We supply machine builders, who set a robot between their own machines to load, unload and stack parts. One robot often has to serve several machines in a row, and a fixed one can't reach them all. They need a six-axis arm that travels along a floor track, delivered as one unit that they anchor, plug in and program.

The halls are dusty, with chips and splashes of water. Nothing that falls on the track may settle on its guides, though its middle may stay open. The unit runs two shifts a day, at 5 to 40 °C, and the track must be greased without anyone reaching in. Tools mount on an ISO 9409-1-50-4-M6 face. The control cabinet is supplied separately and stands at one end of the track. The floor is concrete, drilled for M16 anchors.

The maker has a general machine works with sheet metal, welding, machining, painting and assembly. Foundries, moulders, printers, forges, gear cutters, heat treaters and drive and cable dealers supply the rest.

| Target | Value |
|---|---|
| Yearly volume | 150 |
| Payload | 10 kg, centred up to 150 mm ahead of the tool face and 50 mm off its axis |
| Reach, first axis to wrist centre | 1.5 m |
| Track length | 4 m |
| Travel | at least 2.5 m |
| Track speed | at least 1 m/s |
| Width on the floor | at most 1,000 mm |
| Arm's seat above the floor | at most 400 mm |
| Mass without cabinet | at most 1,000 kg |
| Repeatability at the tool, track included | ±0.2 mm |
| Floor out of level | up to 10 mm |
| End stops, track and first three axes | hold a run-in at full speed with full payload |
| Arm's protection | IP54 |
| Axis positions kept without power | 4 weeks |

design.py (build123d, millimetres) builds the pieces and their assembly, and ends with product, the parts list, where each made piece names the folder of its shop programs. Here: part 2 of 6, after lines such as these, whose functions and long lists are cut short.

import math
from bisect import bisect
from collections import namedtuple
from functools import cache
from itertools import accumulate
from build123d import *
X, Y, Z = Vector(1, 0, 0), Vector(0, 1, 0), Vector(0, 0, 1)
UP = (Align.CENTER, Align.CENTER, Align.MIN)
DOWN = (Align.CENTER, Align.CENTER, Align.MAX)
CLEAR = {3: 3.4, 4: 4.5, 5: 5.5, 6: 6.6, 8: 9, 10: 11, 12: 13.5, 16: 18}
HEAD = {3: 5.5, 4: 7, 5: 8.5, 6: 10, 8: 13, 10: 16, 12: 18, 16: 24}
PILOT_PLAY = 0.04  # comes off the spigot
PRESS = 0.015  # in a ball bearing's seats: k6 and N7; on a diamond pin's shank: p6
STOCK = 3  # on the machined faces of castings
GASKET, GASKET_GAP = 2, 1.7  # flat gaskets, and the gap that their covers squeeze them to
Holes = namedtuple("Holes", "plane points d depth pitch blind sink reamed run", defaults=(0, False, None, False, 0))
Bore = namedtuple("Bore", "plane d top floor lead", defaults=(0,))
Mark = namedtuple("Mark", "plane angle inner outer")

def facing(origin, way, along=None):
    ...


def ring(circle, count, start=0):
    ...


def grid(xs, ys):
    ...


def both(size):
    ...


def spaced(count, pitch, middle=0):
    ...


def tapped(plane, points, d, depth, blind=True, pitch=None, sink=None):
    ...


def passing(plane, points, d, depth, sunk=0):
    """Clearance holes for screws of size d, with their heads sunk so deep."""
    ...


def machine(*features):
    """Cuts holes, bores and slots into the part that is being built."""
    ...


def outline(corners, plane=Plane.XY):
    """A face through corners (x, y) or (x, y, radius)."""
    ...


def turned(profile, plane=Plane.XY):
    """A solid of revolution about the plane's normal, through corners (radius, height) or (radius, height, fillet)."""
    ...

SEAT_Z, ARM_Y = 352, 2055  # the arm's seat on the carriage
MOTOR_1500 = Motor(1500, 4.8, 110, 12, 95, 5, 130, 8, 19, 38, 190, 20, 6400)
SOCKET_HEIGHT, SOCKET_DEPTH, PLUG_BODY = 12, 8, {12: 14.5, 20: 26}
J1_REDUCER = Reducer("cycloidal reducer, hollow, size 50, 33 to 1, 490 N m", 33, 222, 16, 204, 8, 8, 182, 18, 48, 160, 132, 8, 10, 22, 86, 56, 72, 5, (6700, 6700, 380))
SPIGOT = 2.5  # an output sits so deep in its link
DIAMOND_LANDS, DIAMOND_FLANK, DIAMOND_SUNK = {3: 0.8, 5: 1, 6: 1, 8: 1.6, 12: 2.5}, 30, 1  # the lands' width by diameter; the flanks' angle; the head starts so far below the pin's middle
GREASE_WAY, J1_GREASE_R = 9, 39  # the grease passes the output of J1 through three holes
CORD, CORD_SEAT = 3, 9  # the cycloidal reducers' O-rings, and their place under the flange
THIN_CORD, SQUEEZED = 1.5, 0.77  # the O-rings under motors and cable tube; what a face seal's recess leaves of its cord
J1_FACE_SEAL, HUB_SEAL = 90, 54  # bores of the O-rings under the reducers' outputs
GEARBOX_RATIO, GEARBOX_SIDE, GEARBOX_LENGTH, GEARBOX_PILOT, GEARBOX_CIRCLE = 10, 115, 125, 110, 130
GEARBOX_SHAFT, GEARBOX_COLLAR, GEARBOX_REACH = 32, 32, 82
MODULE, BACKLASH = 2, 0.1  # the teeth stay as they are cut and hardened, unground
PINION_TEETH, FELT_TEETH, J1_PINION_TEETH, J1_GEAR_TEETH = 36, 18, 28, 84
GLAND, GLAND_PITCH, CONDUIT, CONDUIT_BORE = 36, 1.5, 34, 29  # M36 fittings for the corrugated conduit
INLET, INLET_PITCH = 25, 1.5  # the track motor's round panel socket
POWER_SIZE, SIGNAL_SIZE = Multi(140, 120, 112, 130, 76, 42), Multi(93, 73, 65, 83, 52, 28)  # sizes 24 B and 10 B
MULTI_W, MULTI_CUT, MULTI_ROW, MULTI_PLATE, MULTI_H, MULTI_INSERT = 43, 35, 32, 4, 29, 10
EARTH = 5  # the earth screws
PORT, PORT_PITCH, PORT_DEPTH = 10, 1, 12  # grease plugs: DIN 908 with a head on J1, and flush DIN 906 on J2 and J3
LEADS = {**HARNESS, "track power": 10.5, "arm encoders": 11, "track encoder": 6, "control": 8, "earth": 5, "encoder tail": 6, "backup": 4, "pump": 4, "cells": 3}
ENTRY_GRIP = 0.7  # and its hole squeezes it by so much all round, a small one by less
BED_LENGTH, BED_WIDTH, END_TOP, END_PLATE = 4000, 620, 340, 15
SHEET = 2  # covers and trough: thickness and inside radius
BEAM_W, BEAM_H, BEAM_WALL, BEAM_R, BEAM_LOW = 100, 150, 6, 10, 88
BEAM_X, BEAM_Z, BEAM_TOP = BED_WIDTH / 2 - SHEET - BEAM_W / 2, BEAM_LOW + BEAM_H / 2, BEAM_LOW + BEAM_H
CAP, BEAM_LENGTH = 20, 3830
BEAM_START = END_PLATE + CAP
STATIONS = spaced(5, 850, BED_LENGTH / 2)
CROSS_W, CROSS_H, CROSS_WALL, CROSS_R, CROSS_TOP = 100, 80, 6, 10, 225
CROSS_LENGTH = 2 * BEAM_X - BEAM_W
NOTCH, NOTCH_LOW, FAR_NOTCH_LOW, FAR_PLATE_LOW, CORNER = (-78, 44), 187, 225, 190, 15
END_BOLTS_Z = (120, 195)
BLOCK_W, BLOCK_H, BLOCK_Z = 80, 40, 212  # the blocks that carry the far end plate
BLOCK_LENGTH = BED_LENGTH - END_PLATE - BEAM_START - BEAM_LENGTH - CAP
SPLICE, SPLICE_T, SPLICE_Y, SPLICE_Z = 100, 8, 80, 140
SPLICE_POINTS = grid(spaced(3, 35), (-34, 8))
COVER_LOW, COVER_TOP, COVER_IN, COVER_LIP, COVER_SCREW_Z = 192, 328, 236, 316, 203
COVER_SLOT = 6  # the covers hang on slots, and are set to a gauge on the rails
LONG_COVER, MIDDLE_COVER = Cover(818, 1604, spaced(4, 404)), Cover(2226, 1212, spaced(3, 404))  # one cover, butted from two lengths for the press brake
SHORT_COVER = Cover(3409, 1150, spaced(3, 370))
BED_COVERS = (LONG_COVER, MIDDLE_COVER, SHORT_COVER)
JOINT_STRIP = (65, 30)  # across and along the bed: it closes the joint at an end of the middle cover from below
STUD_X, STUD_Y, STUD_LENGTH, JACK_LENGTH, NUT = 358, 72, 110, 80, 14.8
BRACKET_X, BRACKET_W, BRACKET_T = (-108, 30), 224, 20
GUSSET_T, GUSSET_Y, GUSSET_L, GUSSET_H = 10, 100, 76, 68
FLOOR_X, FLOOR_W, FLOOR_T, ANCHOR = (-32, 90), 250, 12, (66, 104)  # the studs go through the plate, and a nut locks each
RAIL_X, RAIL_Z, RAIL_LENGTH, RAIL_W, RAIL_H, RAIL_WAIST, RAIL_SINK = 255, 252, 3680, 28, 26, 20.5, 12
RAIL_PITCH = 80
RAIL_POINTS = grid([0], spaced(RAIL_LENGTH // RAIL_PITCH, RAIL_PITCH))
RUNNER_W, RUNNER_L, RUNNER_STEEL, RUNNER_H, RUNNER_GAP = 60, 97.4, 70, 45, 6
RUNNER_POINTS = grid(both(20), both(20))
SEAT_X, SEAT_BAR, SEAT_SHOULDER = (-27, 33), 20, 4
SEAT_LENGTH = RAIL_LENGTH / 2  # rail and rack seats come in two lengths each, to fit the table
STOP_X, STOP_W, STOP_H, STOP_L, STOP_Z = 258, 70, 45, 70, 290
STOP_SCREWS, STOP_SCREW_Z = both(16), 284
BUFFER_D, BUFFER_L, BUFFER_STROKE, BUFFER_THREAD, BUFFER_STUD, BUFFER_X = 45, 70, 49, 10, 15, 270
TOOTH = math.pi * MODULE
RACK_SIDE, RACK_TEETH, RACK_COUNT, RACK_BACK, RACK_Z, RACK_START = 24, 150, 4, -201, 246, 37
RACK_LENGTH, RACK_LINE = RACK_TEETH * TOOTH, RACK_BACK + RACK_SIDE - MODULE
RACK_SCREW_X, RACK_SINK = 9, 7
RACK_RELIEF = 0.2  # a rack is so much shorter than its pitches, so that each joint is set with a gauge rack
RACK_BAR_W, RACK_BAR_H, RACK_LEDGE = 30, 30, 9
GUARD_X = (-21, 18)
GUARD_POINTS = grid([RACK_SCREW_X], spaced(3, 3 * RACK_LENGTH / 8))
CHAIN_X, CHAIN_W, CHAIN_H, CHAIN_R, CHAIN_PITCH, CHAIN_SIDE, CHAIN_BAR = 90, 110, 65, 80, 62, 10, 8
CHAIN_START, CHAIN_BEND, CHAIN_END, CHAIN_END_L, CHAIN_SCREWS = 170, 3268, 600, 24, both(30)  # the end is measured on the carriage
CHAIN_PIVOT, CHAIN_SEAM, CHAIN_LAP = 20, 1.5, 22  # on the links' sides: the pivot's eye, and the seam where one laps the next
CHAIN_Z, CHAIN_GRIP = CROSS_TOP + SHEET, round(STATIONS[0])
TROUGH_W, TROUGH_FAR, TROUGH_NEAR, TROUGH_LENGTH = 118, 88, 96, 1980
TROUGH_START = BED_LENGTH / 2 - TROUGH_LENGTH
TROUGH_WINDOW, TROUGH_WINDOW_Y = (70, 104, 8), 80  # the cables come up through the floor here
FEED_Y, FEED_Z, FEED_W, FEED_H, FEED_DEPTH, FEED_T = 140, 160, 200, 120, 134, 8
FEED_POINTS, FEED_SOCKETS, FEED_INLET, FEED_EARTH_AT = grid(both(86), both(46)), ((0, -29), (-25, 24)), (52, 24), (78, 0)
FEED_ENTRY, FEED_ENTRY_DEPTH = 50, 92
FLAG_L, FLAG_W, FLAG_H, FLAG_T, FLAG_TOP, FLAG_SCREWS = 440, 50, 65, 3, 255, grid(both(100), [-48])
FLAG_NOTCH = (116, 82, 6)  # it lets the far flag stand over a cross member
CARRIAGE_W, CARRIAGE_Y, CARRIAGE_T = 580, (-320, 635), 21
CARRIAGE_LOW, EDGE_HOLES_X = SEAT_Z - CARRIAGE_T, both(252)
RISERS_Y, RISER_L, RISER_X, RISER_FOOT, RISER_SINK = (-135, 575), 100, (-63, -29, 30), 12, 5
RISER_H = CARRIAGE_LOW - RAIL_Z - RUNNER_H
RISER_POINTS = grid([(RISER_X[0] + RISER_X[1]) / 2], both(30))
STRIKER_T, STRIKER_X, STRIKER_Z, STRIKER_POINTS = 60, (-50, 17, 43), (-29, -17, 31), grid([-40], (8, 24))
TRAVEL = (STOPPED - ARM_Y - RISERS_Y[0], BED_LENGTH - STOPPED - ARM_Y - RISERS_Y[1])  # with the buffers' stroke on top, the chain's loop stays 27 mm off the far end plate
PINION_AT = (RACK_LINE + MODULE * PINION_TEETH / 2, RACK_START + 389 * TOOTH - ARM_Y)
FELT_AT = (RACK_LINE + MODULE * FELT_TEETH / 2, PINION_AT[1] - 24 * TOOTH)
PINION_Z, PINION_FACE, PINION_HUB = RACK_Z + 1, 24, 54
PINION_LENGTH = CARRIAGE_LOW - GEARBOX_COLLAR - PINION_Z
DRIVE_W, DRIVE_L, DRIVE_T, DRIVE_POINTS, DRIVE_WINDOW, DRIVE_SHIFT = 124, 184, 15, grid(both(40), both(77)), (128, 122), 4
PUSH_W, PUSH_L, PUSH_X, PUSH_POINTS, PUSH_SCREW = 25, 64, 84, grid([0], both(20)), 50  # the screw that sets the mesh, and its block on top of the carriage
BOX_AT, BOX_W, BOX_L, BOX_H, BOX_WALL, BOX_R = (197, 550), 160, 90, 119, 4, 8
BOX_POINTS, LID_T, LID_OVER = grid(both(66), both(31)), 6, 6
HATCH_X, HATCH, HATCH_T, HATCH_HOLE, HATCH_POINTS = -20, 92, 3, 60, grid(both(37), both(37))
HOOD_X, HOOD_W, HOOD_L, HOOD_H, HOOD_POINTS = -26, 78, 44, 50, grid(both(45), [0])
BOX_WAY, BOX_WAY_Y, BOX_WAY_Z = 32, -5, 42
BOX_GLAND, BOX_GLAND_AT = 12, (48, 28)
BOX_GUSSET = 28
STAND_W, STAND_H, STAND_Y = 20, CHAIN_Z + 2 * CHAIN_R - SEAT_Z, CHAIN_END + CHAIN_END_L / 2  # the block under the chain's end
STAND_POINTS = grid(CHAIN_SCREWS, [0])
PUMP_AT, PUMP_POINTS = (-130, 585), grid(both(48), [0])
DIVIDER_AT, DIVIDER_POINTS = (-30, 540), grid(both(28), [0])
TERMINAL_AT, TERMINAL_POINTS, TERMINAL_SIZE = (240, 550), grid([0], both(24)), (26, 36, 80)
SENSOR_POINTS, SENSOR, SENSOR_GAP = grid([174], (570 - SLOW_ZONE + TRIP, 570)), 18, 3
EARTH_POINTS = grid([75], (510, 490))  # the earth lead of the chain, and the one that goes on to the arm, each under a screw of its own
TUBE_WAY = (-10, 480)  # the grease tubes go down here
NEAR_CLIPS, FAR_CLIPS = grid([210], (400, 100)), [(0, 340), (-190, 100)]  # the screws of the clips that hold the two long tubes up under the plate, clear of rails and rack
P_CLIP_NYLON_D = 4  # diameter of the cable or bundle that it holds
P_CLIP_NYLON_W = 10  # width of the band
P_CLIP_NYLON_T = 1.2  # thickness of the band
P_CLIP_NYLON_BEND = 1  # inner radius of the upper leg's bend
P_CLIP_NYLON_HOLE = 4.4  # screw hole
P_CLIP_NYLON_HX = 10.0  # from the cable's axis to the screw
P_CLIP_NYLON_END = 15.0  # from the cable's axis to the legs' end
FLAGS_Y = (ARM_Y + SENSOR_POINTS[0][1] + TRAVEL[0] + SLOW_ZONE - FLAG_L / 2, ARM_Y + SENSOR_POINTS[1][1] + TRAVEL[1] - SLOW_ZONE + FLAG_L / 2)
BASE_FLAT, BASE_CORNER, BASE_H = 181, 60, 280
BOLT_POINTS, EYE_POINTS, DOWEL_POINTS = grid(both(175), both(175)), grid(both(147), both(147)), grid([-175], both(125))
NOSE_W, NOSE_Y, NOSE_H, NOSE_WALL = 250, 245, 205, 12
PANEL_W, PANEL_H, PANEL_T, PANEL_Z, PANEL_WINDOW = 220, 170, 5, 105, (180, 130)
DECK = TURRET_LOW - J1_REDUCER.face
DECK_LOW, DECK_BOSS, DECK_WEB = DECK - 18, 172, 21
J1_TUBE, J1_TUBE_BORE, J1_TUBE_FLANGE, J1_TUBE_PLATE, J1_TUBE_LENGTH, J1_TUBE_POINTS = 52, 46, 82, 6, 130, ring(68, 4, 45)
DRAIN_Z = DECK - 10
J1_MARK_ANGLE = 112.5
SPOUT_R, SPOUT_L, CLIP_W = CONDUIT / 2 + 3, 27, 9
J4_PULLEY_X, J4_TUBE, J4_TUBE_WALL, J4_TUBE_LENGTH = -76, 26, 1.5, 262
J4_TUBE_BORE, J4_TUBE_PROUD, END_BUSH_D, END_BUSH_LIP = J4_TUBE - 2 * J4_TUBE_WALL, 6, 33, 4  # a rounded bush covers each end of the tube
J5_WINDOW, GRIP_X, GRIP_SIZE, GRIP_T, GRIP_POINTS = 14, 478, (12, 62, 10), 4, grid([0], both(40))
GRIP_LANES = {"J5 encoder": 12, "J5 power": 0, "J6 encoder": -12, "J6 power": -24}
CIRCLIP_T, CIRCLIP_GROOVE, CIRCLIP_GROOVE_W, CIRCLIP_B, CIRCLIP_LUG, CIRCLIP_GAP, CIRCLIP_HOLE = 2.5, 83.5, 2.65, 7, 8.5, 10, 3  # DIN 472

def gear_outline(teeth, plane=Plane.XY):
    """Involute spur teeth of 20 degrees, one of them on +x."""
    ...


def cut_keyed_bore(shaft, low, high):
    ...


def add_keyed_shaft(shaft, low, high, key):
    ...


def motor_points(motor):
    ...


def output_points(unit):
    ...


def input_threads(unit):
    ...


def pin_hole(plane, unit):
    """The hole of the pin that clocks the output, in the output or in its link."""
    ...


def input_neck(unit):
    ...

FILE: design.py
def make_reducer_input(unit, tip=None):
    """Hollow with a screwed hub, or an input gear that is keyed and screwed onto a motor's shaft whose end lies at tip."""
    with BuildPart() as part:
        with Locations((0, 0, -unit.end)):
            Cylinder(input_neck(unit) / 2, unit.end + unit.face - 4.2, align=UP)
            if unit.in_circle:
                Cylinder((unit.hub - PILOT_PLAY) / 2, 2 * unit.in_screw if unit is J1_REDUCER else unit.end - unit.depth - 0.2, align=UP)
        if unit.in_circle:
            Hole(unit.bore / 2)
            machine(input_threads(unit))
        else:
            cut_keyed_bore(unit.bore, -unit.end, tip)
            machine(input_screw(unit, tip))
    return part.part


def input_screw(unit, tip):
    return passing(Plane.XY.offset(unit.face), [(0, 0)], unit.in_screw, unit.face - tip, unit.face - tip - 12)


def o_ring_bore(unit):
    return round(unit.body - 1.8 * CORD)


@cache
def make_o_ring(bore, cord):
    with BuildPart() as part:
        Torus((bore + cord) / 2, cord / 2)
    return part.part


def seal_recess(plane, bore, cord):
    """The recess of a face seal. A thin one lies on a pilot, and has its room outside."""
    return Bore(plane, bore + (2.8 if cord == THIN_CORD else 2) * cord, 0, -round(SQUEEZED * cord, 2))


# The track's planetary gearbox hangs output down: its face on z = 0, the motor on top.
GEARBOX_FEET = tapped(facing((0, 0, 0), -Z), ring(GEARBOX_CIRCLE, 4, 45), 8, 18, False)
GEARBOX_HEAD = tapped(Plane.XY.offset(GEARBOX_LENGTH), motor_points(MOTOR_1500), MOTOR_1500.screw, 18, False)
GEARBOX_END = tapped(facing((0, 0, -GEARBOX_REACH), -Z), [(0, 0)], 10, 22, False)


def make_gearbox_case():
    with BuildPart() as part:
        with BuildSketch(Plane.XY, Plane.XY.offset(GEARBOX_LENGTH - 40)):
            RectangleRounded(GEARBOX_SIDE, GEARBOX_SIDE, 10)
        extrude(amount=40)
        Cylinder(GEARBOX_SIDE / 2 - 1, GEARBOX_LENGTH, align=UP)
        Cylinder((GEARBOX_PILOT - PILOT_PLAY) / 2, 10, align=DOWN)
        chamfer(part.edges().group_by(Axis.Z)[0], 1)
        machine(GEARBOX_FEET, GEARBOX_HEAD, Bore(Plane.XY, 40.1, GEARBOX_LENGTH, -10), Bore(Plane.XY, 70, 70, 20),
                Bore(Plane.XY, MOTOR_1500.pilot, GEARBOX_LENGTH, GEARBOX_LENGTH - MOTOR_1500.spigot - 1, 0.5))
    return part.part


def make_gearbox_output():
    with BuildPart() as part:
        add_keyed_shaft(GEARBOX_SHAFT, -GEARBOX_REACH, 0, (4 - GEARBOX_REACH, -GEARBOX_COLLAR - 4))
        chamfer(part.edges().group_by(Axis.Z)[0], 1)
        add(turned([(0, -GEARBOX_COLLAR), (20, -GEARBOX_COLLAR), (20, 20.1), (34.5, 20.1), (34.5, 50), (0, 50)]))
        machine(GEARBOX_END)
    return part.part


def make_gearbox_input():
    with BuildPart() as part:
        add(turned([(0, 50.2), (34, 50.2), (34, 69.9), (20, 69.9), (20, GEARBOX_LENGTH - 8), (0, GEARBOX_LENGTH - 8)]))
        cut_keyed_bore(MOTOR_1500.shaft, GEARBOX_LENGTH - MOTOR_1500.reach - 2, GEARBOX_LENGTH)
    return part.part


# ---------------------------------------------------------------- guides, chain and fittings
def rail_section(play):
    w, n, h = RAIL_W / 2 + play, RAIL_WAIST / 2 + play, RAIL_H
    half = [(w, -play), (w, 0.45 * h), (n, 0.58 * h), (n, 0.68 * h), (w, 0.8 * h), (w, 0.95 * h + play), (w - 0.05 * h, h + play)]
    return outline(half + [(-x, z) for x, z in half[::-1]], Plane.XZ)


RAIL_HOLES = Holes(Plane.XY.offset(RAIL_H), RAIL_POINTS, CLEAR[8], RAIL_H, sink=(14, RAIL_SINK))
RUNNER_THREADS = tapped(Plane.XY.offset(RUNNER_H), RUNNER_POINTS, 8, 10, False)


def make_rail():
    with BuildPart() as part:
        extrude(rail_section(0), RAIL_LENGTH / 2, both=True)
        machine(RAIL_HOLES)
    return part.part


def make_runner():
    with BuildPart() as part:
        with Locations((0, 0, RUNNER_GAP)):
            Box(RUNNER_W, RUNNER_STEEL, RUNNER_H - RUNNER_GAP, align=UP)
            Box(RUNNER_W - 2, RUNNER_L, RUNNER_H - RUNNER_GAP - 2, align=UP)  # end caps with their scrapers
        extrude(rail_section(0.05), RUNNER_L, both=True, mode=Mode.SUBTRACT)
        machine(RUNNER_THREADS)
    return part.part


def make_buffer():
    with BuildPart() as part:
        Cylinder(BUFFER_D / 2, BUFFER_L, align=UP)
        fillet(part.edges().group_by(Axis.Z)[-1], 3)
        Cylinder(BUFFER_THREAD / 2, BUFFER_STUD, align=DOWN)
    return part.part


def make_chain(band, gaps, *holes):
    """A stretch of the cable chain, x from its middle. band(inset): its side view; gaps: the places between the links' cross bars."""
    with BuildPart() as part:
        extrude(band(0), CHAIN_W / 2, both=True)
        extrude(band(CHAIN_BAR), CHAIN_W / 2 - CHAIN_SIDE, both=True, mode=Mode.SUBTRACT)
        if gaps:
            with BuildSketch(Plane.YZ):
                with Locations(*gaps):
                    Rectangle(CHAIN_PITCH / 3, CHAIN_H + 4)
            extrude(amount=CHAIN_W / 2 - CHAIN_SIDE, both=True, mode=Mode.SUBTRACT)
            with BuildSketch(*(Plane.YZ.offset(x) for x in both(CHAIN_W / 2))):
                with Locations(*gaps):
                    Circle(CHAIN_PIVOT / 2)
                    with Locations((CHAIN_LAP, 0)):
                        Rectangle(CHAIN_SEAM, CHAIN_H + 12)
            extrude(amount=CHAIN_SEAM, both=True, mode=Mode.SUBTRACT)
        machine(*holes)
    return part.part


def straight_band(start, end):
    return lambda inset: outline([(start, inset), (end, inset), (end, CHAIN_H - inset), (start, CHAIN_H - inset)], Plane.YZ)


def bent_band(inset):
    with BuildSketch(Plane.YZ) as band:
        Circle(CHAIN_R + CHAIN_H / 2 - inset)
        Circle(CHAIN_R - CHAIN_H / 2 + inset, mode=Mode.SUBTRACT)
        Rectangle(2 * CHAIN_R, 4 * CHAIN_R, align=(Align.MAX, Align.CENTER), mode=Mode.SUBTRACT)
        with Locations((0, -CHAIN_R)):
            Rectangle(CHAIN_LEAD, CHAIN_H - 2 * inset, align=(Align.MAX, Align.CENTER))
    return band.sketch


CHAIN_LEAD = 2 * CHAIN_PITCH  # the links that lie in the trough before the bend
CHAIN_RESTS = int(CHAIN_BEND - CHAIN_LEAD + (TRAVEL[0] - BUFFER_STROKE) / 2) - 2  # up to here the chain never leaves its trough
CHAIN_HOLES = [Holes(Plane.XY.offset(CHAIN_H), grid(CHAIN_SCREWS, [y]), CLEAR[6], CHAIN_H, sink=(12, CHAIN_H - CHAIN_BAR / 2)) for y in (CHAIN_GRIP, 0)]


def make_chain_run():
    first = CHAIN_START + (CHAIN_GRIP + CHAIN_PITCH // 2 - CHAIN_START) % CHAIN_PITCH
    return make_chain(straight_band(CHAIN_START, CHAIN_RESTS), [Pos(y, CHAIN_H / 2) for y in range(first + CHAIN_PITCH, CHAIN_RESTS - 20, CHAIN_PITCH)], CHAIN_HOLES[0])


def make_chain_bend():
    return make_chain(bent_band, [Rot(0, 0, -turn) * Pos(0, CHAIN_R) for turn in (22.5, 67.5, 112.5, 157.5)] + [Pos(-k * CHAIN_PITCH, -CHAIN_R) for k in (0.5, 1.5)])


def make_chain_end():
    return make_chain(straight_band(*both(CHAIN_END_L / 2)), [], CHAIN_HOLES[1])


FELT_DROP = CARRIAGE_LOW - PINION_Z


def make_felt_axle():
    """Hollow axle of the felt gear: thread up from z = 0."""
    with BuildPart() as part:
        add(turned([(2, CARRIAGE_T), (5, CARRIAGE_T), (5, 0), (10, 0), (10, PINION_FACE - FELT_DROP), (6, PINION_FACE - FELT_DROP), (6, -FELT_DROP), (9, -FELT_DROP), (9, -FELT_DROP - 3), (2, -FELT_DROP - 3)]))
    return part.part


def make_felt_gear():
    with BuildPart() as part:
        extrude(gear_outline(FELT_TEETH, Plane.XY.offset(0.2 - FELT_DROP)), PINION_FACE - 0.4)
        Hole(6.05)
    return part.part


def make_footed(points, foot, screw, size, *features):
    """A small unit on a foot with two screw holes: size is a block (x, y, z) or a can (d, z)."""
    with BuildPart() as part:
        with BuildSketch():
            SlotCenterToCenter(math.dist(*points), 3 * screw, rotation=90 * (points[0][0] == points[1][0]))
        extrude(amount=foot)
        with BuildSketch():
            RectangleRounded(*size[:2], 3) if len(size) == 3 else Circle(size[0] / 2)
        extrude(amount=size[-1])
        fillet(part.edges().group_by(Axis.Z)[-1], min(size) / 10 if len(size) == 2 else 2)
        machine(passing(Plane.XY.offset(foot), points, screw, foot), *features)
    return part.part


def make_sensor():
    with BuildPart() as part:
        Cylinder(SENSOR / 2, SEAT_Z + 6 - FLAG_TOP - SENSOR_GAP, align=DOWN)
        Cylinder(5, 10, align=UP)
    return part.part


INLET_THREAD = tapped(Plane.XY.offset(16), [(0, 0)], 20, SOCKET_DEPTH, False, 1)


def make_inlet():
    with BuildPart() as part:
        with BuildSketch():
            RegularPolygon(15, 6, major_radius=False)
        extrude(amount=5)
        Cylinder(13, 16, align=UP)
        Cylinder(INLET / 2, 10, align=DOWN)
        machine(INLET_THREAD)
    return part.part


def multi_points(size):
    return grid(both(size.screws / 2), both(MULTI_ROW / 2))


@cache
def make_multipole_socket(size):
    with BuildPart() as part:
        with BuildSketch():
            RectangleRounded(size.flange, MULTI_W, 4)
        extrude(amount=MULTI_PLATE)
        with BuildSketch():
            RectangleRounded(size.body, MULTI_W, 5)
        extrude(amount=MULTI_H)
        with Locations((0, 0, MULTI_H - 6)):  # the latches
            Box(size.body - 20, MULTI_W + 8, 6, align=UP)
        with BuildSketch():  # the insert
            RectangleRounded(size.cut - 1, MULTI_CUT - 1, 3)
        extrude(amount=-MULTI_INSERT)
        machine(passing(Plane.XY.offset(MULTI_PLATE), multi_points(size), 4, MULTI_PLATE))
    return part.part


def hood_tail(size):
    return size.hood + round(0.6 * size.gland)


def make_multipole_hood(size):
    with BuildPart() as part:
        with BuildSketch():
            RectangleRounded(size.body, MULTI_W, 5)
        extrude(amount=size.hood)
        Cylinder(size.gland / 2, hood_tail(size), align=UP)  # the cable gland
        chamfer(part.edges().group_by(Axis.Z)[-1], 4)
    return part.part


@cache
def make_plug(d, length):
    r = PLUG_BODY[d] / 2
    with BuildPart() as part:
        add(turned([(0, 1 - SOCKET_DEPTH), (d / 2, 1 - SOCKET_DEPTH), (d / 2, 0), (r, 0), (r, length - 0.6 * d), (d / 2, length - 0.5 * d), (0.4 * d, length), (0, length)]))
    return part.part


def make_gland():
    bore, out = CONDUIT_BORE / 2, GLAND / 2 + 5.5
    with BuildPart() as part:
        add(turned([(bore, -10), (GLAND / 2, -10), (GLAND / 2, 0), (out, 0), (out, 14), (out - 2, 18), (CONDUIT / 2 + 0.2, 18), (CONDUIT / 2 + 0.2, 3), (bore, 3)]))
    return part.part


def make_cable_gland():
    with BuildPart() as part:
        with BuildSketch():
            RegularPolygon(7.5, 6, major_radius=False)
        extrude(amount=3.5)
        add(turned([(0, -8), (BOX_GLAND / 2, -8), (BOX_GLAND / 2, 3.5), (8.3, 3.5), (8.3, 22, 5), (0, 22)]))
        Hole(2)
    return part.part


def bundle(names, spread=1):
    """Where the leads lie across a bundle: each one against those before it, as near to their middle as it fits."""
    laid = {names[0]: 0j}
    for name in names[1:]:
        middle, apart = sum(laid.values()) / len(laid), lambda other: (LEADS[name] + LEADS[other]) / 2
        spots = [at + complex(*step) for other, at in laid.items() for step in ring(2 * apart(other) + 0.2, 72)]
        laid[name] = min((spot for spot in spots if all(abs(spot - at) > apart(other) for other, at in laid.items())), key=lambda spot: round(abs(spot - middle), 6))
    middle = min((complex(x, y) for x, y in grid(spaced(49, 0.5), spaced(49, 0.5))), key=lambda c: max(abs(at - c) + LEADS[name] / 2 for name, at in laid.items()))
    return {name: (round(spread * (at - middle).real, 1), round(spread * (at - middle).imag, 1)) for name, at in laid.items()}


def side_by_side(names, gap):
    """Where the leads lie in a row, from its first edge."""
    return {name: end - gap - LEADS[name] / 2 for name, end in zip(names, accumulate(LEADS[name] + gap for name in names))}


def make_entry(hole, wall, lanes=None, head=2):
    """A rubber plug in a wall below z = 0; as a cable entry it has a hole for each lead."""
    r = hole / 2 + min(ENTRY_GRIP, hole / 25)
    with BuildPart() as part:
        add(turned([(0, 0), (r, 0), (r, 1 - wall), (hole / 2 - 1, -wall), (0, -wall)]))
        if head:
            Cylinder(hole / 2 + 3, head, align=UP)
        machine(*(Holes(Plane.XY.offset(head), [lane], LEADS[name], wall + head) for name, lane in (lanes or {}).items()))
    return part.part


GRIP_HOLES = passing(Plane.XY.offset(GRIP_T), GRIP_POINTS, 4, GRIP_T)


def make_lead_clamp():
    width, length, depth = GRIP_SIZE
    with BuildPart() as part:
        with BuildSketch():
            SlotCenterToCenter(math.dist(*GRIP_POINTS), width, rotation=90)
        extrude(amount=GRIP_T)
        with BuildSketch():
            RectangleRounded(width - 1, length, 3)
        extrude(amount=-depth)
        machine(GRIP_HOLES, *(Holes(GRIP_HOLES.plane, [(0, -y)], LEADS[name], GRIP_T + depth) for name, y in GRIP_LANES.items()))
    return part.part


def make_gasket(outside, opening, *holes):
    """A flat gasket on z = 0, with the holes of its cover."""
    with BuildPart() as part:
        extrude(outside, GASKET, dir=Z)
        extrude(opening, GASKET, dir=Z, mode=Mode.SUBTRACT)
        machine(*(Holes(Plane.XY.offset(GASKET), h.points, h.d, GASKET) for h in holes))
    return part.part


@cache
def make_ring(bore, outside, width):
    """Washer, lip seal or bearing ring, standing on z = 0."""
    with BuildPart() as part:
        Cylinder(outside / 2, width, align=UP)
        Hole(bore / 2)
    return part.part


def make_wave_washer(size, room):
    bore, outside, thickness = size
    wave = (room + 0.2 - thickness) / 2
    edges = [Edge.make_spline([(x, y, wave * (1 + math.cos(3 * math.atan2(y, x)))) for x, y in ring(d, 36)], periodic=True) for d in (bore, outside)]
    with BuildPart() as part:
        extrude(Face.make_surface_from_curves(*edges), thickness, dir=Z)
    return part.part


def make_circlip():
    """DIN 472, as it lies in its groove: it thins toward its lugs."""
    outer = CIRCLIP_GROOVE / 2
    eye = Vector(CIRCLIP_GAP / 2 + CIRCLIP_HOLE, CIRCLIP_LUG - CIRCLIP_HOLE - outer + 0.8)
    with BuildPart() as part:
        with BuildSketch():
            Circle(outer)
            with Locations((0, -0.2 * CIRCLIP_B)):
                Circle(outer - 0.8 * CIRCLIP_B, mode=Mode.SUBTRACT)
            with Locations(*grid(both(eye.X), [eye.Y])):
                Circle(CIRCLIP_HOLE + 0.2)
                Circle(CIRCLIP_HOLE / 2, mode=Mode.SUBTRACT)
            Rectangle(CIRCLIP_GAP, 2 * outer, align=(Align.CENTER, Align.MAX), mode=Mode.SUBTRACT)
        extrude(amount=CIRCLIP_T)
    return part.part


def make_end_bush():
    """It is pushed onto a tube that ends at z = 0, and has its bore."""
    bore, grip, out = J4_TUBE_BORE / 2, J4_TUBE / 2 - 0.03, END_BUSH_D / 2
    with BuildPart() as part:
        add(turned([(grip, -J4_TUBE_PROUD + 1), (out, -J4_TUBE_PROUD + 1), (out, END_BUSH_LIP, 1.5), (bore, END_BUSH_LIP, 3), (bore, 0), (grip, 0)]))
    return part.part


def make_hose_clip():
    with BuildPart() as part:
        Cylinder(SPOUT_R + 0.7, CLIP_W, align=UP)
        with Locations(Pos(0, SPOUT_R + 3.5, CLIP_W / 2) * Rot(0, 90, 0)):  # the worm's housing
            Cylinder(CLIP_W / 2, 20)
        Hole(SPOUT_R)
    return part.part

def make_p_clip_nylon_band():
    r, b = P_CLIP_NYLON_D / 2 + P_CLIP_NYLON_T / 2, P_CLIP_NYLON_BEND + P_CLIP_NYLON_T / 2  # to the middle of the band: the loop, the upper leg's bend
    zl, zu = r + P_CLIP_NYLON_T / 2, 1.5 * P_CLIP_NYLON_T + 0.2
    fall = math.asin((zl - zu - b) / (r + b))
    xb = (r + b) * math.cos(fall)
    deg = math.degrees(fall)
    with BuildPart() as band:
        with BuildLine(Plane.XZ) as path:
            Line((P_CLIP_NYLON_END, P_CLIP_NYLON_T / 2), (0, P_CLIP_NYLON_T / 2))
            CenterArc((0, zl), r, -90, -270 - deg)
            CenterArc((xb, zu + b), b, 180 - deg, 90 + deg)
            Line((xb, zu), (P_CLIP_NYLON_END, zu))
        with BuildSketch(Plane(origin=(P_CLIP_NYLON_END, 0, P_CLIP_NYLON_T / 2), x_dir=(0, 1, 0), z_dir=(-1, 0, 0))):
            Rectangle(P_CLIP_NYLON_W, P_CLIP_NYLON_T)
        sweep(path=path.line)
        with Locations((P_CLIP_NYLON_HX, 0)):
            Cylinder(P_CLIP_NYLON_HOLE / 2, 10, mode=Mode.SUBTRACT)
        fillet(band.edges().filter_by(Axis.Z).group_by(Axis.X)[-1], 0.4 * P_CLIP_NYLON_W)  # the legs' rounded ends
    return band.part


P_CLIP_AXIS, P_CLIP_LEGS = P_CLIP_NYLON_D / 2 + P_CLIP_NYLON_T, 2 * P_CLIP_NYLON_T + 0.2  # the heights of the tube, and of the seat of the screw
LUG_THICK, LUG_BARREL, LUG_REACH, TOOTHED = 1, 5.6, 21, 0.6


def make_earth_lug():
    with BuildPart() as part:
        with BuildSketch():
            Circle(4.75)
            Rectangle(10, 4, align=(Align.MIN, Align.CENTER))
        extrude(amount=LUG_THICK)
        with Locations(Pos(LUG_REACH, 0, LUG_BARREL / 2 + 0.2) * Rot(0, 90, 0)):
            Cylinder(LUG_BARREL / 2, LUG_REACH - 8, align=DOWN)
        machine(Holes(Plane.XY.offset(LUG_THICK), [(0, 0)], 5.3, LUG_THICK))
    return part.part


def make_race(bearing, inner):
    bore, outside, width = bearing
    middle = (bore + outside) / 2
    return make_ring(bore, middle - 0.05, width) if inner else make_ring(middle + 0.05, outside, width)


def make_eye_bolt():
    """DIN 580 M12."""
    with BuildPart() as part:
        Cylinder(6, 20.5, align=DOWN)
        Cone(15, 11, 10, align=UP)
        with Locations(Pos(0, 0, 26) * Rot(90, 0, 0)):
            Torus(21, 5.5)
    return part.part


# ---------------------------------------------------------------- screws, nuts and pins
def cut_hexagon(flats, top, depth):
    with BuildSketch(Plane.XY.offset(top)) as socket:
        RegularPolygon(flats / 2, 6, major_radius=False)
    extrude(socket.sketch, -depth, mode=Mode.SUBTRACT)


@cache
def make_cap_screw(d, length):
    with BuildPart() as part:
        Cylinder(d / 2, length, align=DOWN)
        Cylinder(HEAD[d] / 2, d, align=UP)
        cut_hexagon(0.8 * d, d, 0.55 * d)
    return part.part


@cache
def make_button_screw(d, length):
    rim = {4: 7.6, 5: 9.5, 6: 10.5, 8: 14}[d] / 2
    with BuildPart() as part:
        add(turned([(0, -length), (d / 2, -length), (d / 2, 0), (rim, 0), (rim, 0.1 * d), (0.8 * rim, 0.36 * d), (0.42 * d, 0.55 * d), (0, 0.55 * d)]))
        cut_hexagon(0.6 * d, 0.55 * d, 0.35 * d)
    return part.part


def hexagon_head(flats, height):
    with BuildPart() as part:
        with BuildSketch():
            RegularPolygon(flats / 2, 6, major_radius=False)
        extrude(amount=height)
        add(turned([(0, 0), (0.6 * flats, 0), (0.6 * flats, height - 0.07 * flats), (0.48 * flats, height), (0, height)]), mode=Mode.INTERSECT)
    return part.part


@cache
def make_hex_bolt(d, length):
    with BuildPart() as part:
        add(hexagon_head(HEAD[d], {8: 5.3, 12: 7.5, 16: 10}[d]))
        Cylinder(d / 2, length, align=DOWN)
    return part.part


def make_nut(d, flats, height):
    with BuildPart() as part:
        add(hexagon_head(flats, height))
        Hole(d / 2)
    return part.part


def make_rod(d, length, align=DOWN):
    with BuildPart() as part:
        Cylinder(d / 2, length, align=align)
        chamfer(part.edges().filter_by(GeomType.CIRCLE), 0.8)
    return part.part


@cache
def make_diamond_pin(d, length):
    """It stands on its round shank, on z = 0. The lands of its head look along y."""
    neck, shank, head, lean = length / 2 - DIAMOND_SUNK, (d + PRESS) / 2, (d - PILOT_PLAY) / 2, math.tan(math.radians(DIAMOND_FLANK))
    tip = math.sqrt(head ** 2 - DIAMOND_LANDS[d] ** 2 / 4) + DIAMOND_LANDS[d] / 2 / lean
    with BuildPart() as part:
        add(turned([(0, 0), (shank - 0.5, 0), (shank, 0.5), (shank, neck), (head, neck), (head, length - 0.8), (head - 0.8, length), (0, length)]))
        with BuildSketch(Plane.XY.offset(neck)):
            Circle(d)
            Polygon((tip * lean, 0), (0, tip), (-tip * lean, 0), (0, -tip), mode=Mode.SUBTRACT)
        extrude(amount=length, mode=Mode.SUBTRACT)
    return part.part


def make_key(width, length):
    """DIN 6885 A, square, standing on z = 0."""
    with BuildPart() as part:
        with BuildSketch():
            SlotOverall(length - 0.1, width - 0.02)
        extrude(amount=width)
    return part.part


def make_flush_plug():
    with BuildPart() as part:
        Cylinder(PORT / 2, 8, align=DOWN)
        cut_hexagon(5, 0, 4)
    return part.part


def make_grease_plug():
    with BuildPart() as part:
        Cylinder(PORT / 2, 8, align=DOWN)
        Cylinder(7, 3, align=UP)
        cut_hexagon(5, 3, 5)
    return part.part


# ---------------------------------------------------------------- bed
def beam_holes(side):
    """Tapped holes of the near (1) or far (-1) beam, whose origin is the middle of its first end."""
    outer = facing((side * BEAM_W / 2, -BEAM_START, -BEAM_Z), X * side)
    covers = [(cover.middle + y, side * COVER_SCREW_Z) for cover in BED_COVERS for y in cover.screws]
    if side < 0:
        return [tapped(outer, covers, 6, BEAM_WALL, False)]
    inner = facing((-BEAM_W / 2, -BEAM_START, FLAG_TOP - BEAM_Z), -X)
    feed = facing((-BEAM_W / 2, FEED_Y - BEAM_START, FEED_Z - BEAM_Z), -X, -Y)
    return [tapped(outer, covers + [(SPLICE_Y + y, SPLICE_Z + z) for y, z in SPLICE_POINTS], 6, BEAM_WALL, False),
            tapped(inner, [(at + y, -z) for at in FLAGS_Y for y, z in FLAG_SCREWS], 6, BEAM_WALL, False),
            tapped(feed, FEED_POINTS, 6, BEAM_WALL, False), tapped(feed, [(0, 0)], EARTH, BEAM_WALL, False)]


def box_section(w, h, wall, r, plane):
    with BuildSketch(plane) as sketch:
        RectangleRounded(w, h, r)
        RectangleRounded(w - 2 * wall, h - 2 * wall, r - wall, mode=Mode.SUBTRACT)
    return sketch.sketch


def make_beam(side):
    with BuildPart() as part:
        extrude(box_section(BEAM_W, BEAM_H, BEAM_WALL, BEAM_R, Plane.XZ), -BEAM_LENGTH)
        machine(*beam_holes(side))
    return part.part


def make_near_beam():
    return make_beam(1)


def make_far_beam():
    return make_beam(-1)


CROSS_HOLES = tapped(Plane.XY.offset(CROSS_H / 2), grid([CHAIN_X + x for x in CHAIN_SCREWS], [0]), 6, CROSS_WALL, False)


def make_cross_member():
    with BuildPart() as part:
        extrude(box_section(CROSS_W, CROSS_H, CROSS_WALL, CROSS_R, Plane.YZ), CROSS_LENGTH / 2, both=True)
        machine(CROSS_HOLES)
    return part.part


def make_plate(corners, thickness, *features):
    """A flat piece on z = 0 with its holes."""
    with BuildPart() as part:
        extrude(outline(corners), thickness, dir=Z)
        machine(*features)
    return part.part


def rectangle(xs, ys, radius):
    return [(xs[0], ys[0], radius), (xs[1], ys[0], radius), (xs[1], ys[1], radius), (xs[0], ys[1], radius)]


CAP_HOLES = tapped(Plane.XY.offset(CAP), grid([0], [z - BEAM_Z for z in END_BOLTS_Z]), 16, CAP, False)


def make_beam_cap():
    return make_plate(rectangle(both(BEAM_W / 2), both(BEAM_H / 2), BEAM_R), CAP, CAP_HOLES)


BLOCK_HOLES = tapped(Plane.XY.offset(BLOCK_LENGTH), grid(both(20), [0]), 12, 24)


def make_end_block():
    with BuildPart() as part:
        Box(BLOCK_W, BLOCK_H, BLOCK_LENGTH, align=UP)
        machine(BLOCK_HOLES)
    return part.part


SEAT_T = RAIL_Z - BEAM_TOP
SEAT_HOLES = tapped(Plane.XY.offset(SEAT_T), grid([0], spaced(len(RAIL_POINTS) // 2, RAIL_PITCH)), 8, SEAT_T, False)


def make_rail_seat():
    top = SEAT_T + SEAT_SHOULDER
    with BuildPart() as part:
        extrude(outline([(SEAT_X[0], 0), (SEAT_X[1], 0), (SEAT_X[1], top), (RAIL_W / 2, top), (RAIL_W / 2, SEAT_T), (SEAT_X[0], SEAT_T)], Plane.XZ), SEAT_LENGTH / 2, both=True)
        machine(SEAT_HOLES)
    return part.part


# Rack and rack seat have their origin on the rack's lower back edge.
RACK_BAR_X, RACK_BAR_L = BEAM_W / 2 - BEAM_X - RACK_BACK, RACK_COUNT * RACK_LENGTH / 2
RACK_BAR_HOLES = tapped(Plane.XY, grid([RACK_SCREW_X], spaced(4 * RACK_COUNT, RACK_LENGTH / 8)), 6, 15)
RACK_HOLES = passing(Plane.XY.offset(RACK_SIDE), grid([RACK_SCREW_X], spaced(8, RACK_LENGTH / 8)), 6, RACK_SIDE, RACK_SINK)
RACK_GUARD_HOLES = tapped(Plane.XY.offset(RACK_SIDE), GUARD_POINTS, 4, 9)


def make_rack_seat():
    front, low = RACK_BAR_X + RACK_BAR_W, RACK_LEDGE - RACK_BAR_H
    with BuildPart() as part:
        extrude(outline([(RACK_BAR_X, low), (front, low), (front, 0), (0, 0), (0, RACK_LEDGE), (RACK_BAR_X, RACK_LEDGE)], Plane.XZ), RACK_BAR_L / 2, both=True)
        machine(RACK_BAR_HOLES)
    return part.part


def make_rack():
    line, slope = RACK_SIDE - MODULE, math.tan(math.radians(20))
    gap = lambda x: (TOOTH + BACKLASH) / 4 + (x - line) * slope
    root, tip = line - 1.25 * MODULE, RACK_SIDE
    flanks = [(x, y + way * gap(x)) for y in spaced(RACK_TEETH + 1, TOOTH) for x, way in ((tip, -1), (root, -1), (root, 1), (tip, 1))][3:-3]
    ends, land = both((RACK_LENGTH - RACK_RELIEF) / 2), gap(root) - RACK_RELIEF / 2
    with BuildPart() as part:
        extrude(outline([(0, ends[0]), (root, ends[0]), (root, ends[0] + land), *flanks, (root, ends[1] - land), (root, ends[1]), (0, ends[1])]), RACK_SIDE, dir=Z)
        machine(RACK_HOLES, RACK_GUARD_HOLES)
    return part.part


GUARD_HOLES = passing(Plane.XY.offset(SHEET), GUARD_POINTS, 4, SHEET)


def make_rack_guard():
    return make_plate(rectangle(GUARD_X, both(round(RACK_LENGTH / 2 - 0.5)), 1), SHEET, GUARD_HOLES)


BRACKET_STUDS = passing(Plane.XY.offset(BRACKET_T), grid([0], both(STUD_Y)), 16, BRACKET_T)
BRACKET_JACK = tapped(Plane.XY.offset(BRACKET_T), [(0, 0)], 16, BRACKET_T, False)


def make_foot_bracket():
    return make_plate(rectangle(BRACKET_X, both(BRACKET_W / 2), 6), BRACKET_T, BRACKET_STUDS, BRACKET_JACK)


def make_gusset():
    return make_plate([(4, 0), (GUSSET_L, 0), (GUSSET_L, 8), (8, GUSSET_H), (0, GUSSET_H), (0, 4)], GUSSET_T)


FLOOR_STUDS = tapped(Plane.XY.offset(FLOOR_T), BRACKET_STUDS.points, 16, FLOOR_T, False)
FLOOR_ANCHORS = passing(Plane.XY.offset(FLOOR_T), grid([ANCHOR[0]], both(ANCHOR[1])), 16, FLOOR_T)


def make_floor_plate():
    return make_plate(rectangle(FLOOR_X, both(FLOOR_W / 2), 8), FLOOR_T, FLOOR_STUDS, FLOOR_ANCHORS)


# The end plates are drawn as seen from the near end, with y the height over the floor.
END_FACE = Plane.XY.offset(END_PLATE)
END_STOP_HOLES = passing(END_FACE, grid([x + dx for x in both(STOP_X) for dx in STOP_SCREWS], [STOP_SCREW_Z]), 8, END_PLATE)
NEAR_BOLT_HOLES = passing(END_FACE, grid(both(BEAM_X), END_BOLTS_Z), 16, END_PLATE)
FAR_BOLT_HOLES = passing(END_FACE, grid([x + dx for x in both(BEAM_X) for dx, _ in BLOCK_HOLES.points], [BLOCK_Z]), 12, END_PLATE)


def end_outline(low, notch):
    half = BED_WIDTH / 2
    corners = [(-half, low), (half, low), (half, END_TOP), (NOTCH[1], END_TOP), (NOTCH[1], notch), (NOTCH[0], notch), (NOTCH[0], END_TOP), (-half, END_TOP)]
    return [(x, y, CORNER) for x, y in corners]


def make_near_end_plate():
    return make_plate(end_outline(BEAM_LOW, NOTCH_LOW), END_PLATE, END_STOP_HOLES, NEAR_BOLT_HOLES)


def make_far_end_plate():
    return make_plate(end_outline(FAR_PLATE_LOW, FAR_NOTCH_LOW), END_PLATE, END_STOP_HOLES, FAR_BOLT_HOLES)


STOP_BACK = tapped(facing((0, 0, 0), -Z), grid(STOP_SCREWS, [STOP_Z - STOP_SCREW_Z]), 8, 13)
STOP_FRONT = tapped(Plane.XY.offset(STOP_L), grid(both(BUFFER_X - STOP_X), [0]), BUFFER_THREAD, BUFFER_STUD + 3)  # one block for both sides: the buffer takes the outer thread


def make_stop_block():
    with BuildPart() as part:
        Box(STOP_W, STOP_H, STOP_L, align=UP)
        machine(STOP_BACK, STOP_FRONT)
    return part.part


SPLICE_HOLES = passing(Plane.XY.offset(SPLICE_T), SPLICE_POINTS, 6, SPLICE_T)


def make_splice_plate():
    return make_plate(rectangle(both(SPLICE / 2), both(SPLICE / 2), 2), SPLICE_T, SPLICE_HOLES)


def make_folded(legs, turns, thickness, length, *features):
    """Sheet folded across y: it starts at the origin along +x, lying on z = 0. legs: outside lengths; turns: 1 up, -1 down, each a right angle."""
    point, way, left, right = Vector(0, thickness / 2), Vector(1, 0), [], []
    for k, leg in enumerate(legs):
        side = Vector(-way.Y, way.X) * (thickness / 2)
        if k == 0:
            left, right = [tuple(point + side)[:2]], [tuple(point - side)[:2]]
        point += way * (leg - thickness / 2 * ((k > 0) + (k < len(turns))))
        if k == len(turns):
            left, right = left + [tuple(point + side)[:2]], right + [tuple(point - side)[:2]]
            break
        back = way * (turns[k] * thickness / 2)
        left.append((*tuple(point + side - back)[:2], thickness * (1 if turns[k] > 0 else 2)))
        right.append((*tuple(point - side + back)[:2], thickness * (2 if turns[k] > 0 else 1)))
        way = Vector(-way.Y, way.X) * turns[k]
    with BuildPart() as part:
        extrude(outline(right + left[::-1], Plane.XZ), length / 2, both=True)
        machine(*features)
    return part.part


# A side cover lies on its outer face: x runs up from its lower edge, z inward.
COVER_LEGS = (COVER_TOP - COVER_LOW, BED_WIDTH / 2 - COVER_IN, COVER_TOP - COVER_LIP)


def cover_holes(cover):
    return passing(facing((COVER_SCREW_Z - COVER_LOW, 0, 0), -Z), grid([0], cover.screws), 6, SHEET)._replace(run=COVER_SLOT)


def make_long_cover():
    return make_folded(COVER_LEGS, (1, 1), SHEET, LONG_COVER.length, cover_holes(LONG_COVER))


def make_middle_cover():
    return make_folded(COVER_LEGS, (1, 1), SHEET, MIDDLE_COVER.length, cover_holes(MIDDLE_COVER))


def make_short_cover():
    return make_folded(COVER_LEGS, (1, 1), SHEET, SHORT_COVER.length, cover_holes(SHORT_COVER))


def make_joint_strip():
    return make_plate(rectangle(both(JOINT_STRIP[0] / 2), both(JOINT_STRIP[1] / 2), 2), SHEET)


# The trough lies on the outside of its far wall: x runs down from that wall's edge, z across the bed.
TROUGH_LEGS = (TROUGH_FAR, TROUGH_W, TROUGH_NEAR)
TROUGH_HOLES = passing(facing((TROUGH_FAR, STATIONS[0] - TROUGH_START - TROUGH_LENGTH / 2, TROUGH_W / 2), X), grid([0], CHAIN_SCREWS), 6, SHEET)

TROUGH_WAY = TROUGH_HOLES.plane.shift_origin(TROUGH_HOLES.plane.origin + Y * (TROUGH_WINDOW_Y - STATIONS[0]))


def make_trough():
    with BuildPart() as part:
        add(make_folded(TROUGH_LEGS, (1, 1), SHEET, TROUGH_LENGTH, TROUGH_HOLES))
        with BuildSketch(TROUGH_WAY):
            RectangleRounded(*TROUGH_WINDOW)
        extrude(amount=-SHEET, mode=Mode.SUBTRACT)
    return part.part


FEED_WAY = Bore(facing((FEED_Y - TROUGH_WINDOW_Y, FEED_H / 2, FEED_ENTRY_DEPTH), Y), FEED_ENTRY, 0, -BOX_WALL)


def make_feed_box():
    with BuildPart() as part:
        extrude(box_section(FEED_W, FEED_H, BOX_WALL, BOX_R, Plane.XY), FEED_DEPTH)
        machine(FEED_WAY)
    return part.part


FEED_FACE = Plane.XY.offset(FEED_T)
FEED_SIZES = list(zip((POWER_SIZE, SIGNAL_SIZE), FEED_SOCKETS))
FEED_HOLES = passing(FEED_FACE, FEED_POINTS, 6, FEED_T)
FEED_INLET_THREAD = tapped(FEED_FACE, [FEED_INLET], INLET, FEED_T, False, INLET_PITCH)
FEED_THREADS = tapped(FEED_FACE, [(x + u, y + v) for size, (x, y) in FEED_SIZES for u, v in multi_points(size)], 4, FEED_T, False)
FEED_EARTH = tapped(FEED_FACE, [FEED_EARTH_AT], EARTH, FEED_T, False)


def make_feed_plate():
    with BuildPart() as part:
        with BuildSketch():
            RectangleRounded(FEED_W + 4, FEED_H + 4, BOX_R + 2)
            for size, middle in FEED_SIZES:
                with Locations(middle):
                    RectangleRounded(size.cut, MULTI_CUT, 3, mode=Mode.SUBTRACT)
        extrude(amount=FEED_T)
        machine(FEED_HOLES, FEED_INLET_THREAD, FEED_THREADS, FEED_EARTH)
    return part.part


def make_feed_gasket():
    return make_gasket(RectangleRounded(FEED_W + 4, FEED_H + 4, BOX_R + 2), RectangleRounded(FEED_W - 16, FEED_H - 16, 40), FEED_HOLES)


FLAG_HOLES = passing(Plane.XY.offset(FLAG_T), [(FLAG_H + z, y) for y, z in FLAG_SCREWS], 6, FLAG_T)


def make_switch_flag():
    with BuildPart() as part:
        add(make_folded((FLAG_H, FLAG_W), (1,), FLAG_T, FLAG_L, FLAG_HOLES))
        with BuildSketch():
            RectangleRounded(*FLAG_NOTCH, rotation=90)
        extrude(amount=FLAG_T, mode=Mode.SUBTRACT)
    return part.part


# ---------------------------------------------------------------- carriage: its plate's top is z = 0
def moved(points, by):
    return [(x + by[0], y + by[1]) for x, y in points]


def carriage_threads(points, d, pitch=None):
    return tapped(Plane.XY, points, d, CARRIAGE_T, False, pitch)


CARRIAGE_RISER_HOLES = passing(Plane.XY, [(side * (RAIL_X + x), at + y) for side in both(1) for at in RISERS_Y for x, y in RISER_POINTS], 10, CARRIAGE_T, 11)
CARRIAGE_DOWELS = Holes(Plane.XY, DOWEL_POINTS, 12, 14, reamed=True)
CARRIAGE_THREADS = {
    "arm": carriage_threads(BOLT_POINTS, 16),
    "box": carriage_threads(moved(BOX_POINTS, BOX_AT), 6),
    "stand": carriage_threads(moved(STAND_POINTS, (CHAIN_X, STAND_Y)), 6),
    "push": carriage_threads(moved(PUSH_POINTS, (PINION_AT[0] + PUSH_X, PINION_AT[1])), 8),
    "pump": carriage_threads(moved(PUMP_POINTS, PUMP_AT), 6),
    "divider": carriage_threads(moved(DIVIDER_POINTS, DIVIDER_AT), 6),
    "terminals": carriage_threads(moved(TERMINAL_POINTS, TERMINAL_AT), 6),
    "felt": carriage_threads([FELT_AT], 10),
    "sensors": carriage_threads(SENSOR_POINTS, SENSOR, 1),
    "earth": carriage_threads(EARTH_POINTS, EARTH),
}
CARRIAGE_EDGE_THREADS = tapped(facing((0, CARRIAGE_Y[0], -CARRIAGE_T / 2), -Y), grid(EDGE_HOLES_X, [0]), 8, 16)  # for a wiper or a guard
CARRIAGE_CLIP_THREADS = tapped(facing((0, 0, -CARRIAGE_T), -Z), [(x, -y) for x, y in NEAR_CLIPS + FAR_CLIPS], 4, 8)


def make_carriage_plate():
    with BuildPart() as part:
        with BuildSketch():
            add(outline(rectangle(both(CARRIAGE_W / 2), CARRIAGE_Y, 8)))
            with Locations(PINION_AT):
                RectangleRounded(*DRIVE_WINDOW, 10, mode=Mode.SUBTRACT)
                with Locations(*DRIVE_POINTS):
                    SlotCenterToCenter(DRIVE_SHIFT, CLEAR[10], mode=Mode.SUBTRACT)
            with Locations(TUBE_WAY):
                Circle(15, mode=Mode.SUBTRACT)
        extrude(amount=-CARRIAGE_T)
        machine(CARRIAGE_RISER_HOLES, CARRIAGE_DOWELS, CARRIAGE_EDGE_THREADS, CARRIAGE_CLIP_THREADS, *CARRIAGE_THREADS.values())
    return part.part


RISER_HOLES = passing(Plane.XY.offset(RISER_FOOT), RUNNER_POINTS, 8, RISER_FOOT, RISER_SINK)
RISER_THREADS = tapped(Plane.XY.offset(RISER_H), RISER_POINTS, 10, 20)
RISER_ENDS = {end: tapped(facing((0, end * RISER_L / 2, 0), Y * end), [(x, -end * z) for x, z in STRIKER_POINTS], 6, 12) for end in both(1)}


def make_riser():
    back, step, front = RISER_X
    with BuildPart() as part:
        extrude(outline([(back, 0), (front, 0), (front, RISER_FOOT), (step, RISER_FOOT), (step, RISER_H), (back, RISER_H)], Plane.XZ), RISER_L / 2, both=True)
        machine(RISER_HOLES, RISER_THREADS, *RISER_ENDS.values())
    return part.part


STRIKER_HOLES = passing(Plane.XY.offset(STRIKER_T), STRIKER_POINTS, 6, STRIKER_T)


def make_striker():
    """It hangs on the riser's web, passes under the cover's lip and over the rail, and reaches down beside it."""
    (back, leg, front), (low, sole, top), step = STRIKER_X, STRIKER_Z, RISER_X[1]
    return make_plate([(back, sole), (leg, sole), (leg, low), (front, low), (front, RISER_FOOT), (step, RISER_FOOT), (step, top), (back, top)], STRIKER_T, STRIKER_HOLES)


DRIVE_FACE = Plane.XY.offset(DRIVE_T)
DRIVE_BORE = Bore(Plane.XY, GEARBOX_PILOT, DRIVE_T, 0, 1)
DRIVE_HOLES = passing(DRIVE_FACE, GEARBOX_FEET.points, 8, DRIVE_T)
DRIVE_THREADS = tapped(DRIVE_FACE, DRIVE_POINTS, 10, DRIVE_T, False)


def make_drive_plate():
    return make_plate(rectangle(both(DRIVE_W / 2), both(DRIVE_L / 2), 6), DRIVE_T, DRIVE_BORE, DRIVE_HOLES, DRIVE_THREADS)


PUSH_HOLES = passing(Plane.XY.offset(PUSH_W), PUSH_POINTS, 8, PUSH_W)
PUSH_THREAD = tapped(facing((PUSH_W / 2, 0, PUSH_W / 2), X), [(0, 0)], 8, PUSH_W, False)


def make_push_block():
    with BuildPart() as part:
        Box(PUSH_W, PUSH_L, PUSH_W, align=UP)
        machine(PUSH_HOLES, PUSH_THREAD)
    return part.part


def pinion_profile(teeth, face, bore, hub, length):
    """Half section of a keyed pinion's blank, teeth at the lower end."""
    tip = MODULE * (teeth / 2 + 1)
    return [(bore / 2 + 0.5, 0), (tip, 0), (tip, face), (hub / 2, face), (hub / 2, length - 1), (hub / 2 - 1, length), (bore / 2 + 0.5, length), (bore / 2, length - 0.5), (bore / 2, 0.5)]


def make_pinion(teeth, face, bore, hub, length, *features):
    with BuildPart() as part:
        extrude(gear_outline(teeth), face)
        with Locations((0, 0, face)):
            Cylinder(hub / 2, length - face, align=UP)
        chamfer(part.edges().group_by(Axis.Z)[-1], 1)
        machine(Bore(Plane.XY, bore, length, 0, 0.5), Bore(facing((0, 0, 0), -Z), bore, 0, -2, 0.5), *features)
        cut_keyed_bore(bore, 0, length)
    return part.part


TRACK_PINION = (PINION_TEETH, PINION_FACE, GEARBOX_SHAFT, PINION_HUB, PINION_LENGTH)


def make_track_pinion():
    return make_pinion(*TRACK_PINION)


WASHER_D, WASHER_T = 44, 4


def make_pinion_washer():
    with BuildPart() as part:
        Cylinder(WASHER_D / 2, WASHER_T, align=UP)
        Hole(CLEAR[10] / 2)
    return part.part


BOX_FRONT = facing((HATCH_X, -BOX_L / 2, BOX_H / 2), -Y)
BOX_WINDOW = Bore(BOX_FRONT, HATCH_HOLE, 0, -BOX_WALL)
BOX_THREADS = tapped(BOX_FRONT, HATCH_POINTS, 4, BOX_WALL, False)
BOX_ENTRY = Holes(facing((-BOX_W / 2, BOX_WAY_Y, BOX_WAY_Z), -X), [(0, 0)], BOX_WAY, BOX_WALL)
BOX_GLAND_THREAD = tapped(facing((0, -BOX_L / 2, 0), -Y), [BOX_GLAND_AT], BOX_GLAND, BOX_WALL, False, 1.5)


def make_junction_box():
    with BuildPart() as part:
        extrude(box_section(BOX_W, BOX_L, BOX_WALL, BOX_R, Plane.XY), BOX_H)
        machine(BOX_WINDOW, BOX_THREADS, BOX_ENTRY, BOX_GLAND_THREAD)
    return part.part


def make_box_gusset():
    return make_plate([(0, 0), (BOX_GUSSET, 0), (BOX_GUSSET, BOX_WALL), (BOX_WALL, BOX_H - BOX_WALL), (0, BOX_H - BOX_WALL)], BOX_WALL)


LID_HOLES = passing(Plane.XY.offset(LID_T), BOX_POINTS, 6, LID_T)
LID_THREADS = tapped(Plane.XY.offset(LID_T), moved(HOOD_POINTS, (HOOD_X, 0)), 4, LID_T, False)
LID_WAY = Holes(Plane.XY.offset(LID_T), [(HOOD_X, 0)], 30, LID_T)


def make_box_lid():
    return make_plate(rectangle(both(BOX_W / 2 + LID_OVER), both(BOX_L / 2 + LID_OVER), BOX_R), LID_T, LID_HOLES, LID_THREADS, LID_WAY)


def make_box_gasket():
    return make_gasket(RectangleRounded(BOX_W + 4, BOX_L + 4, BOX_R + 2), RectangleRounded(BOX_W - 16, BOX_L - 16, 36), LID_HOLES)


HATCH_HOLES = passing(Plane.XY.offset(HATCH_T), HATCH_POINTS, 4, HATCH_T)


def make_box_hatch():
    return make_plate(rectangle(both(HATCH / 2), both(HATCH / 2), 4), HATCH_T, HATCH_HOLES)


def make_hatch_gasket():
    return make_gasket(RectangleRounded(HATCH, HATCH, 4), Circle(HATCH_HOLE / 2), HATCH_HOLES)


STAND_HOLES = passing(Plane.XY.offset(STAND_H), STAND_POINTS, 6, STAND_H)


def make_chain_block():
    with BuildPart() as part:
        Box(CHAIN_W, STAND_W, STAND_H, align=UP)
        machine(STAND_HOLES)
    return part.part


# ---------------------------------------------------------------- base
FROM_BELOW = facing((0, 0, 0), -Z)
BASE_BACK = facing((0, NOSE_Y, PANEL_Z), Y, -X)
BASE_SOLE = Bore(FROM_BELOW, 620, STOCK + 1, 0)
BASE_RIM = Bore(Plane.XY, 400, BASE_H + STOCK + 1, BASE_H)
BASE_BACK_FACE = Bore(BASE_BACK, 360, STOCK + 3, 0)
DECK_FACE = Bore(Plane.XY, DECK_BOSS + 8, DECK + SPIGOT + STOCK + 1, DECK + SPIGOT)
DECK_SPIGOT = Bore(Plane.XY, J1_REDUCER.output, DECK + SPIGOT, DECK, 0.5)

DECK_UNDERSIDE = Bore(FROM_BELOW, DECK_BOSS - 12, STOCK + 1 - DECK_LOW, -DECK_LOW)
DECK_BORE = Bore(FROM_BELOW, J1_TUBE, -DECK_LOW, -DECK)
DECK_SEALS = seal_recess(Plane.XY.offset(DECK), J1_FACE_SEAL, CORD), seal_recess(FROM_BELOW.offset(-DECK_LOW), J1_TUBE, THIN_CORD)
DECK_HOLES = passing(FROM_BELOW.offset(-DECK_LOW), output_points(J1_REDUCER), J1_REDUCER.out_screw, DECK - DECK_LOW)
DECK_THREADS = tapped(FROM_BELOW.offset(-DECK_LOW), J1_TUBE_POINTS, 5, 8)
DECK_EARTH = tapped(FROM_BELOW.offset(-DECK_LOW), [(0, -52)], EARTH, 9)
DECK_PIN = pin_hole(Plane.XY.offset(DECK), J1_REDUCER)
# The old grease of J1 leaves the reducer below, through the recess of the O-ring and a way in the deck
DRAIN_DOWN = Holes(Plane.XY.offset(DECK), [(-J1_GREASE_R, 0)], GREASE_WAY - 1, DECK - DRAIN_Z)
DRAIN_PORT = tapped(facing((3 - BASE_FLAT, 0, DRAIN_Z), -X), [(0, 0)], PORT, 18, True, PORT_PITCH, (18, 3))
DRAIN_WAY = Holes(DRAIN_PORT.plane.offset(-DRAIN_PORT.depth), [(0, 0)], GREASE_WAY, BASE_FLAT - 3 - DRAIN_PORT.depth - J1_GREASE_R + GREASE_WAY / 2)
BASE_MARK = Mark(Plane.XY.offset(BASE_H), J1_MARK_ANGLE, BASE_FLAT - 21, BASE_FLAT + 15)
